**Kick-off: hand-turned stopcock for small chemical lines**

Our wet-bench and laboratory customers need a two-way, in-line shut-off valve for sampling lines, acid stills and condensers. The valves they have now corrode or contaminate the medium. We plan to sell 5,000 a year.

**Lines and media**
- Joins two fluoropolymer tubes in line: 6.35 mm outside, 0.8 mm wall, cut square.
- Tubes are fitted and changed by hand, without tools or heat. A 30 N tug must not pull one out.
- Hydrofluoric, nitric, hydrochloric and sulphuric acid, solvents and pure water. Fumes and splashes reach the outside.
- No metal, rubber or grease anywhere in the valve.
- 200 mbar absolute to 3 bar gauge, with fluid from −10 to 50 °C. Now and then a flush at 100 °C without pressure, after which the valve must still seal.
- At least 4 l/min of water at 1 bar drop.
- When shut, no more than 0.1 ml may stay trapped between the two lines, because it spoils the next sample.

**Use**
- A quarter turn from open to shut, with thumb and finger, at no more than 0.6 N·m.
- The user must see at a glance whether it is open. It must stay at any part-open setting.
- A 100 N pull on the handle must not take the valve apart.

**Size**
- It hangs on its tubes, so 35 g at most.
- 80 mm along the line as delivered, 45 mm across the swing of the handle and 40 mm high.

**Cost**
- €20 at most to make, with tooling written off over three years.

Processes and suppliers are open. Please come back with a layout, the load cases, a making plan and an honest list of what still has to be tested.

The designer's answer:

**What the brief turns into**

- I rate the valve at 3.45 bar up to 65 °C, above the 3 bar and 50 °C asked. Pressure then pushes each tube out with 0.345 MPa × 31.7 mm² = 10.9 N. A 30 N tug adds to that: 41 N in all.
- Handle and head are sized for 0.68 N·m, a little more than the 0.6 N·m the seal may need.
- The ban on metal, rubber and grease rules out steel springs, O-rings and lubricated seats. The seal must be plastic on plastic, dry, with its own spring.

**Decisions**

1. **A seal with no spring or ring: a straight plug, oversize in its bore.**
   - A tapered plug could be tightened as it wears. At a 1:10 taper and the same contact force of about 920 N, seating it takes 920 × (0.05 + 0.1) = 138 N, held by an adjusting nut that the user must set. That is another threaded piece, and pressure pushes a taper out of its seat.
   - A straight plug feels no such push. I choose it and accept that its fit can't be adjusted.

2. **PTFE plug in a PFA body.** Both bear the listed media. PTFE slides dry at a friction of about 0.1. PFA can be moulded, which the body's shape needs.

3. **How tight.**
   - The bore is Ø10 H7 and the shank Ø10.15 ±0.015, so the interference is 0.12 to 0.165 mm.
   - The barrel, Ø16.5 outside, is the spring. With both plastics near 600 MPa, contact is 0.015 × 600 / (2.62 + 0.54) = 2.8 MPa.
   - Torque is 0.1 × 2.8 MPa × 330 mm² × 5 mm = 0.46 N·m, or 0.51 at the tightest fit.
   - The barrel carries about 6 MPa of hoop stress when new, so it creeps. I estimate that 0.46 to 0.63 MPa of contact remains at 65 °C, still above the line's 0.345.

4. **Orifice between flow and trapped liquid.**
   - At a discharge coefficient of 0.7, 4 l/min needs Ø2.9 mm. The 0.1 ml limit allows Ø3.5 mm through this shank. I take Ø3.2 mm: 4.8 l/min and 0.08 ml.
   - The passages are Ø4 mm at the plug, so the hole stays fully open with the handle about 5° off line.
   - Shut, about 4 mm of land lies between hole and port. A Ø8 mm bore would leave only 2.5 mm.

5. **A handle that shows the flow.**
   - A rod through the plug's head, parallel to the orifice, reads as open along the arms and shut across them. A moulded lever would need its own tool.
   - The rod is Ø6.1 × 37 mm. At 0.68 N·m each end takes 18.4 N, and bending at the head's face is 18.4 × 11.1 / 22.3 = 9 MPa. PTFE would yield near that. A 100 N pull shared by both ends is harder on the Ø5.7 mm waist that locks the rod in the head: up to 50 × (18.5 − 3.7) / 18.2 = 41 MPa. PVDF yields near 50 MPa, and here it stays out of the medium.
   - Its underside passes 4 mm above the tightened nuts.

6. **Keeping the plug in.**
   - The head's shoulder sits on the barrel and sets the orifice at port height. Below, a slit PFA ring snaps over a bead on the plug's tail.
   - A threaded collar would load a PTFE thread, which creeps, and could unscrew as the plug turns. The ring turns freely in its groove.
   - The catch is 0.4 mm a side. A 100 N pull puts 100 / 11.4 = 9 MPa on it.
   - A 0.2 mm gap under the barrel lets the lip snap home on the tallest barrel.

7. **Gripping a slippery tube by hand.**
   - Barbs lose, because stiff fluoropolymer tube must be heated to go over them.
   - I use a compression socket with the ferrule moulded into the nut. Loose ferrules would add two pieces to each valve and another tool.
   - The socket is 11 mm deep and Ø6.55 mm at its narrowest. Its mouth is a 30° flare from Ø8.1 mm.
   - The ferrule's nose is Ø7.8 mm and touches 0.56 mm inside the mouth. The nut's floor meets the arm's tip 1.94 mm later, which is 1.5 turns of the 1.27 mm pitch. The user tightens to a stop and can't drive the ferrule past the flare.
   - The thread is 7/16-20 UNF, with 8 mm engaged at the stop. Its lead angle of 2.3° is below the friction angle of 5.7°, so it holds itself.

**Making 5,000 a year**

Over three years a €15,000 tool adds €1 to each valve. That pays for moulding the body, nuts and retainer, but not a plain rod.

- **Body:** injection moulded PFA. The parting runs through the arms, so the two halves form the threads. Side cores with 0.5° draft form the sockets. The plug bore is cored small and reamed, because draft or ovality would spoil the seal.
- **Nuts and retainer:** injection moulded PFA. The nut's thread comes off an unscrewing spindle. The retainer opens straight along the pull.
- **Plug:** turned from virgin PTFE rod, since PTFE doesn't flow in a mould. Shank, shoulder, groove and bead are cut in one chucking. Both cross holes are made in one clamping, so that the handle tells the truth.
- **Handle pin:** sawn from PVDF rod and turned half at a time.
- **Bought parts:** none.
- Prove the shrinkage on the chosen resin before cutting steel. Usual PFA grades shrink 3 to 5%.

**Assembly**

1. Deburr, wash, rinse in deionised water and dry.
2. Gauge bores and shanks, and pair them.
3. Press the pin through the head to a centring stop.
4. Press the dry plug into the barrel from above, down to its shoulder.
5. Support the head and snap the retainer on from below.
6. Turn the plug several times; test with air, shut and open.
7. Run the nuts on loosely, so that the ferrules stay unsqueezed, and bag.

**Check against the brief**

| Target | Verdict |
|---|---|
| 6.35 mm tube, fitted by hand | Fit met: 0.2 mm of play at the narrowest. Hand torque on the nut to be tested. Changing isn't shown: the ferrule stays curled in, so its release and its grip on a new tube must be worked out |
| 30 N tug | Missed with hot, undersize tube: it holds about 20 N by estimate, against 41 N with the line's pressure. Cold, the estimate is 50 N: to be tested |
| Media; no metal, rubber or grease | Met for all wetted pieces. Strong ketones can swell the PVDF handle: test splashes, and change the rod's material if they weaken it |
| 200 mbar to 3 bar, −10 to 50 °C | To be tested. Pressure alone puts 0.345 × 4.05 / 0.7 = 2 MPa on the 0.7 mm mouth rim, but the ferrule's wedging adds to it |
| Sealing after a 100 °C flush | To be tested. The materials bear it, but nothing takes up the set it leaves. Work out the contact left once cold; below 0.345 MPa, the seal needs a spring or an adjuster |
| 4 l/min at 1 bar | 4.8 worked out; to be tested |
| 0.1 ml trapped | Met, 0.08 ml |
| Quarter turn, visible state | Met: the rod is parallel to the hole, which leaves the ports at 42° of the 90° |
| Stays at any setting | By shank friction; to be tested after creep |
| 0.6 N·m | 0.51 at the tightest fit; to be tested |
| 100 N pull | Not shown. Estimate 170 N at the retainer, but 100 N already brings the PTFE catch near yield. The handle has little margin, and may bend if pulled at one end only: 100 × 11.1 / 22.3 = 50 MPa. A thicker rod, a stronger catch and the rod's hold against a lengthwise pull must be worked out, then tested |
| 35 g | Met, 27 g |
| 80 × 45 × 40 mm | Met: 70 mm with nuts loose, 37 mm, 34 mm |
| €20 | Not costed: quotes for tools, resin and turning must settle it. Moulding, the one-piece nut and the plain rod handle serve it; a stronger grip on the tube may add to it |

**Trade-offs**

- A worn plug is replaced, not adjusted.
- The plug has no end stops, so the user sets it by eye.
- The retainer's lip strains to about its yield for a moment as it snaps on; any set it keeps must be measured.
- On warm lines the nuts are first tightened 1.25 turns after touch, then run to the stop after the first heating. Until then they grip less, so this stays open with the fault below.

**Hot tubes can still slip out**

Pressure uses 10.9 of the 20 N, so a 9 N tug could free a hot tube and spray acid on the user. The valve can't be released like this. The nuts' ferrules and the thin arm mouths that squeeze them have to be worked out together: how deep the ferrule must bite to hold hot, undersize tube against 41 N, what mouth can squeeze it that far without creeping open, and whether fingers can still turn the nut to its stop. A mouth thickened outward also needs a larger thread, because the nut's crests clear the arm's tip by only about 0.1 mm. A pull test on hot, undersize tube must then prove the grip. The model doesn't have this change: its ferrules and mouths are those described above.

design.py (build123d, millimetres) builds the pieces and their assembly, and ends with product, the parts list, where each made piece names the folder of its shop programs. Its other words: bodies: what moves as one, the first standing still; joins: how the copies of a body hold; joints: a tree, each at 0 in the pose drawn; holds_by: the pair that keeps a setting, or hand, or load; stops: copies that meet at the end of a range; order: each copy with the way it comes from, and how far; show: about six seconds of the product at work; comes_out: pulls right out; beside: lies by the product; yearly: how many are made in a year; spec: the ratings, loads, sizes and flows of such a product.

FILE: design.py
from math import radians, tan

from build123d import *


DRAFT = tan(radians(0.5))  # on moulded walls and cores
EDGE = 0.3  # small rounds and lead-ins; the broken rims of ports and cross holes are drawn sharp

# Tube ports: compression sockets for 1/4 inch tube, nut thread 7/16-20 UNF
TUBE_D = 6.35
SOCKET_D = TUBE_D + 0.2
THREAD_D, PITCH = 11.11, 1.27  # formed in the moulds, drawn plain

# Body
BARREL_D, BARREL_H = 16.5, 13
NECK_D, TIP_D, ARM_L = 9.2, 9.5, 27.5
THREAD_FROM, THREAD_TO = 14.5, 25.5
FLANK, BLEND_R = 0.5, 0.6
BORE_D = 10  # seat of the plug, reamed H7
PASSAGE_D = 4
SOCKET_L = 11  # to the tube's stop
MOUTH_D = 8.1  # a little wide, for a ferrule nose that fills
FLARE = tan(radians(15))  # seat of the ferrule

# Retainer
RING_D, RING_H = 16, 4.3
END_PLAY = 0.2  # lets the lip snap home under the tallest barrel
LIP_D, LIP_H = 9, 2  # snaps into the plug's groove
SLIT_W = 1  # at the back, so that the ring springs open over the bead
RECESS_D = 10.6  # room for the bead
LEAD_L, LEAD = 1.2, tan(radians(20))  # lead-in on lip and bead

# Plug
HEAD_D, HEAD_H, HEAD_R = 14.8, 16.5, 2
SHANK_D, SHANK_TOL = BORE_D + 0.15, 0.015  # stretches the barrel, which is the spring of the seal
SHANK_LEAD = 0.8
ORIFICE_D = 3.2  # parallel to the handle
BEAD_D, BEAD_H = 9.8, 2
GROOVE_D, GROOVE_W = LIP_D - 0.1, LIP_H + END_PLAY
PIN_HOLE_D, PIN_Z = 6, 15.2

# Handle pin
TIGHT = 0.1  # in the head
PIN_D, PIN_L, DOME_H = PIN_HOLE_D + TIGHT, 37, 1.5
DOME_R = (PIN_D**2 / 4 + DOME_H**2) / (2 * DOME_H)
WAIST_D, WAIST_L, WAIST_RAMP = 5.7, 3, 0.5  # the head closes into it and locks the pin

# Nut
NUT_D, NUT_L, NUT_R = 15.4, 15.5, 1.7
RIBS, RIB_H, RIB_L = 36, 0.7, 13.7
RIB_VEE, RIB_R = 1, 0.25
RIB_DRAFT = tan(radians(0.7))  # on top of the cap's, so that the flanks draw
PAD_W, PAD_L, PAD_H = 2.8, 2.2, 0.75  # gate pad across the ends of three ribs
ENTRY_D, ENTRY_L = 11.6, 2  # plain mouth ahead of the thread
CAP_T, FLOOR_R = 3.5, 0.5
# In the last 1.5 turns the flare curls the ferrule in, so that the square edge of its bore bites 0.2 into the tube;
# then the nut's floor stops on the tip of the arm
FERRULE_L, FERRULE_D, NOSE_D, ROOT_R = 2.5, 8.2, 7.8, 0.15  # part of the nut

# Heights from the flow axis
SHOULDER_Z = BARREL_H / 2
TOP_Z = SHOULDER_Z + HEAD_H
CATCH_Z = -SHOULDER_Z - GROOVE_W
TAIL_Z = CATCH_Z - BEAD_H

AXIS_H = RING_H + END_PLAY + SHOULDER_Z
LYING_AT, LYING_TURN = (36.6, 8.2, NUT_D / 2 + RIB_H), 20
NUT_X, NUT_ROLL, LYING_ROLL = 19.5, 130, 60

ARM_THREADS = [{"male": True, "d": THREAD_D, "pitch": PITCH, "from": [s * THREAD_TO, 0, 0], "to": [s * THREAD_FROM, 0, 0]} for s in (-1, 1)]
NUT_THREADS = [{"male": False, "d": THREAD_D, "pitch": PITCH, "from": [0, 0, ENTRY_L], "to": [0, 0, NUT_L - CAP_T - FLOOR_R]}]


def make_port():
    """The hollow of the +x arm: passage, tube socket and flared mouth."""
    stop = ARM_L - SOCKET_L
    flare_l = ((MOUTH_D - SOCKET_D) / 2 - SOCKET_L * DRAFT) / (FLARE - DRAFT)
    with BuildPart() as port:
        with BuildSketch() as half:
            Polygon((0, 0), (ARM_L, 0), (ARM_L, MOUTH_D / 2), (ARM_L - flare_l, MOUTH_D / 2 - flare_l * FLARE),
                    (stop, SOCKET_D / 2), (stop, PASSAGE_D / 2 + stop * DRAFT), (0, PASSAGE_D / 2), align=None)
            fillet(half.vertices().sort_by_distance((stop, SOCKET_D / 2))[0], EDGE)
        revolve(axis=Axis.X)
    return port.part


def make_body(bore=BORE_D):
    port, lean, neck_l = make_port(), SHOULDER_Z * DRAFT, THREAD_FROM - FLANK
    with BuildPart() as body:
        Cone(BARREL_D / 2 + lean, BARREL_D / 2 - lean, BARREL_H, rotation=(0, 0, 90))  # barrel
        Cylinder(NECK_D / 2, 2 * neck_l, rotation=(0, 90, 0))  # necks
        fillet(body.edges().filter_by(GeomType.BSPLINE), BLEND_R)
        split(bisect_by=Plane.XY)  # drafted both ways from the parting
        mirror(about=Plane.XY)
        with BuildSketch():  # threads and plain tips
            Polygon((neck_l, 0), (ARM_L, 0), (ARM_L, TIP_D / 2), (THREAD_TO + FLANK, TIP_D / 2), (THREAD_TO, THREAD_D / 2),
                    (THREAD_FROM, THREAD_D / 2), (neck_l, NECK_D / 2), align=None)
            mirror(about=Plane.YZ)
        revolve(axis=Axis.X)
        with PolarLocations(0, 2):
            add(port, mode=Mode.SUBTRACT)
        with Locations((0, 0, SHOULDER_Z)):  # plug seat with its lead-in
            CounterSinkHole(bore / 2, BORE_D / 2 + EDGE, counter_sink_angle=60)
    return body.part


def make_plug():
    with BuildPart() as plug:
        with BuildSketch(Plane.XZ) as half:  # bead, groove, shank, head
            Polygon((0, TAIL_Z), (BEAD_D / 2 - LEAD_L * LEAD, TAIL_Z), (BEAD_D / 2, TAIL_Z + LEAD_L), (BEAD_D / 2, CATCH_Z),
                    (GROOVE_D / 2, CATCH_Z), (GROOVE_D / 2, -SHOULDER_Z),
                    (BEAD_D / 2, -SHOULDER_Z), (SHANK_D / 2, SHANK_LEAD - SHOULDER_Z), (SHANK_D / 2, SHOULDER_Z),
                    (HEAD_D / 2, SHOULDER_Z), (HEAD_D / 2, TOP_Z), (0, TOP_Z), align=None)
            fillet(half.vertices().group_by(Axis.Y)[-1].sort_by(Axis.X)[-1], HEAD_R)
        revolve(axis=Axis.Z)
        with Locations(Plane.XZ):
            Hole(ORIFICE_D / 2)
            with Locations((0, PIN_Z)):
                Hole(PIN_HOLE_D / 2)
    return plug.part


def make_handle_pin():
    with BuildPart() as pin:
        with BuildSketch(Plane.XZ):
            with BuildLine():
                Polyline((0, PIN_L / 2), (0, 0), (WAIST_D / 2, 0), (WAIST_D / 2, WAIST_L / 2),
                         (PIN_D / 2, WAIST_L / 2 + WAIST_RAMP), (PIN_D / 2, PIN_L / 2 - DOME_H))
                RadiusArc((0, PIN_L / 2), (PIN_D / 2, PIN_L / 2 - DOME_H), DOME_R)
            make_face()
        revolve(axis=Axis.Z)
        mirror(about=Plane.XY)
    return pin.part


def make_retainer():
    catch = RING_H - LIP_H
    with BuildPart() as ring:
        with BuildSketch(Plane.XZ) as half:
            Polygon((RECESS_D / 2 + catch * DRAFT, 0), (RING_D / 2 - RING_H * DRAFT, 0), (RING_D / 2, RING_H),
                    (LIP_D / 2 + LEAD_L * LEAD, RING_H), (LIP_D / 2, RING_H - LEAD_L), (LIP_D / 2, catch), (RECESS_D / 2, catch), align=None)
            fillet(half.vertices().group_by(Axis.Y)[0].sort_by(Axis.X)[-1], EDGE)
            fillet(half.vertices().sort_by_distance((RECESS_D / 2, catch))[0], EDGE)
        revolve(axis=Axis.Z)
        with BuildSketch(Plane.XZ):  # slit
            wide = SLIT_W / 2 + RING_H * DRAFT
            Polygon((-SLIT_W / 2, 0), (SLIT_W / 2, 0), (wide, RING_H), (-wide, RING_H), align=None)
        extrude(amount=RING_D, mode=Mode.SUBTRACT)
    return ring.part


def make_nut():
    floor = NUT_L - CAP_T
    nose = floor - FERRULE_L
    with BuildPart() as rib:  # a rounded 60 degree vee, highest at the parting
        for down in (RIB_L, 0):
            with BuildSketch(Plane.XY.offset(RIB_L - down)) as vee:
                with Locations((NUT_D / 2 + RIB_H + RIB_R - RIB_VEE - down * (DRAFT + RIB_DRAFT), 0)):
                    RegularPolygon(RIB_VEE, 3)
                fillet(vee.vertices().sort_by(Axis.X)[-1], RIB_R)
        loft(ruled=True)
    with BuildPart() as nut:
        with BuildSketch(Plane.XZ) as half:  # cap, tube hole, ferrule, thread, entry
            hole = (SOCKET_D / 2 + (NUT_L - nose) * DRAFT, NUT_L)
            Polygon((ENTRY_D / 2, 0), (NUT_D / 2 - RIB_L * DRAFT, 0), (NUT_D / 2, RIB_L), (NUT_D / 2 - (NUT_L - RIB_L) * DRAFT, NUT_L),
                    hole, (SOCKET_D / 2, nose), (NOSE_D / 2, nose), (FERRULE_D / 2, floor),
                    (THREAD_D / 2, floor), (THREAD_D / 2, ENTRY_L), (ENTRY_D / 2, ENTRY_L - EDGE), align=None)
            for corner, radius in (((NUT_D / 2, NUT_L), NUT_R), (hole, EDGE), ((FERRULE_D / 2, floor), ROOT_R), ((THREAD_D / 2, floor), FLOOR_R)):
                fillet(half.vertices().sort_by_distance(corner)[0], radius)
        revolve(axis=Axis.Z)
        with PolarLocations(0, RIBS):
            add(rib.part)
        with BuildSketch(Plane.XY.offset(RIB_L)):  # gate pad
            with Locations((0, NUT_D / 2)):
                Rectangle(PAD_W, 2 * PAD_H)
        extrude(amount=-PAD_L, taper=1)
    return nut.part


if __name__ == "__main__":
    nut = make_nut()
    assembly = Compound(children=[
        Location((0, 0, AXIS_H)) * make_body(),  # Body-1
        Location((0, 0, AXIS_H)) * make_plug(),  # Plug-1
        Location((0, 0, AXIS_H + PIN_Z), (90, 0, 0)) * make_handle_pin(),  # Handle pin-1
        Location((0, 0, 0), (0, 0, 180)) * make_retainer(),  # Retainer-1
        Location((-NUT_X, 0, AXIS_H), (0, -90, NUT_ROLL)) * nut,  # Nut-1
        Location(LYING_AT, (90, LYING_TURN, LYING_ROLL)) * nut,  # Nut-2
    ])

NUT_OFF = round((NUT_X - ARM_L) / PITCH * 360)
NUT_HOME = round((NUT_X + NUT_L - CAP_T - ARM_L) / PITCH * 360)
PFA = "#dde4ea translucent plastic"
RATED_BAR = 3.45

product = {
    "name": "Two-way PFA stopcock valve",
    "yearly": 5000,
    "pieces": {
        "Body": {"folder": "body", "material": "PFA", "finish": PFA, "threads": ARM_THREADS},
        "Plug": {"folder": "plug", "material": "PTFE", "finish": "white plastic"},
        "Handle pin": {"folder": "handle_pin", "material": "PVDF", "finish": "white plastic"},
        "Retainer": {"folder": "retainer", "material": "PFA", "finish": PFA},
        "Nut": {"folder": "nut", "material": "PFA", "finish": PFA, "threads": NUT_THREADS},
    },
    # The retainer is captive in its groove but free to turn there
    "bodies": {"body": ["Body-1"], "plug": ["Plug-1", "Handle pin-1", "Retainer-1"], "nut": ["Nut-1"]},
    "beside": ["Nut-2"],
    "joins": [["Handle pin-1", "Plug-1", "press"], ["Retainer-1", "Plug-1", "snap"]],
    "joints": [
        {"name": "valve", "type": "hinge", "on": "body", "moves": "plug", "at": [0, 0, AXIS_H], "axis": [0, 0, 1],
         "holds_by": ["Plug-1", "Body-1"]},
        # The range runs on past the ferrule's first touch to the stop; the ferrule is drawn unsqueezed
        {"name": "tighten", "type": "screw", "on": "body", "moves": "nut", "at": [-NUT_X, 0, AXIS_H], "axis": [1, 0, 0],
         "pitch": PITCH, "range": [NUT_OFF, NUT_HOME], "comes_out": True},
    ],
    "stops": [{"joint": "tighten", "at": NUT_HOME, "between": ["Nut-1", "Body-1"]}],
    "order": [
        {"put": ["Body-1"]},
        {"group": "plug", "steps": [{"put": ["Plug-1"]}, {"put": ["Handle pin-1"], "from": [0, -1, 0], "travel": 30}]},
        {"put": ["@plug"], "from": [0, 0, 1], "travel": 25},
        {"put": ["Retainer-1"], "from": [0, 0, -1], "travel": 10},
        {"put": ["Nut-1"], "from": [-1, 0, 0], "travel": 15},
        {"put": ["Nut-2"], "from": [0, 0, 1], "travel": 20},
    ],
    "show": [
        {"move": {"valve": 90}, "seconds": 1.5},
        {"move": {"valve": 180}, "seconds": 1.5},
        {"move": {"tighten": -1080}, "seconds": 1},
        {"move": {"tighten": 540}, "seconds": 2},
    ],
    "spec": {
        "bar": RATED_BAR, "mbar": 100, "range_c": [-18, 121], "grams": 27,  # full pressure to 65 C, derated above
        "size": [None, PIN_L, AXIS_H + TOP_Z],
        "vacuum": ["Body-1", "Plug-1"],
        "wetted": ["Body-1", "Plug-1", "Nut-1", "Nut-2"],
        "meets": ["HF", "HNO3", "HCl", "H2SO4", "solvents", "pure water"],
        "mates": [["Nut-1", f"quick coupling {TUBE_D}", [-NUT_X - NUT_L, 0, AXIS_H], [-1, 0, 0]],
                  ["Body-1", f"quick coupling {TUBE_D}", [ARM_L, 0, AXIS_H], [1, 0, 0]]],
        "flows": [{"of": "acid", "bar": RATED_BAR, "in": [-THREAD_TO, 0, AXIS_H], "out": [THREAD_TO, 0, AXIS_H],
                   "open": {"valve": 90, "tighten": NUT_HOME}, "shut": {"valve": 0, "tighten": NUT_HOME}, "bore": ORIFICE_D}],
        "loads": [{"in": "Body-1", "bar": RATED_BAR}, {"joint": "valve", "newton_metres": 0.68}],
    },
}
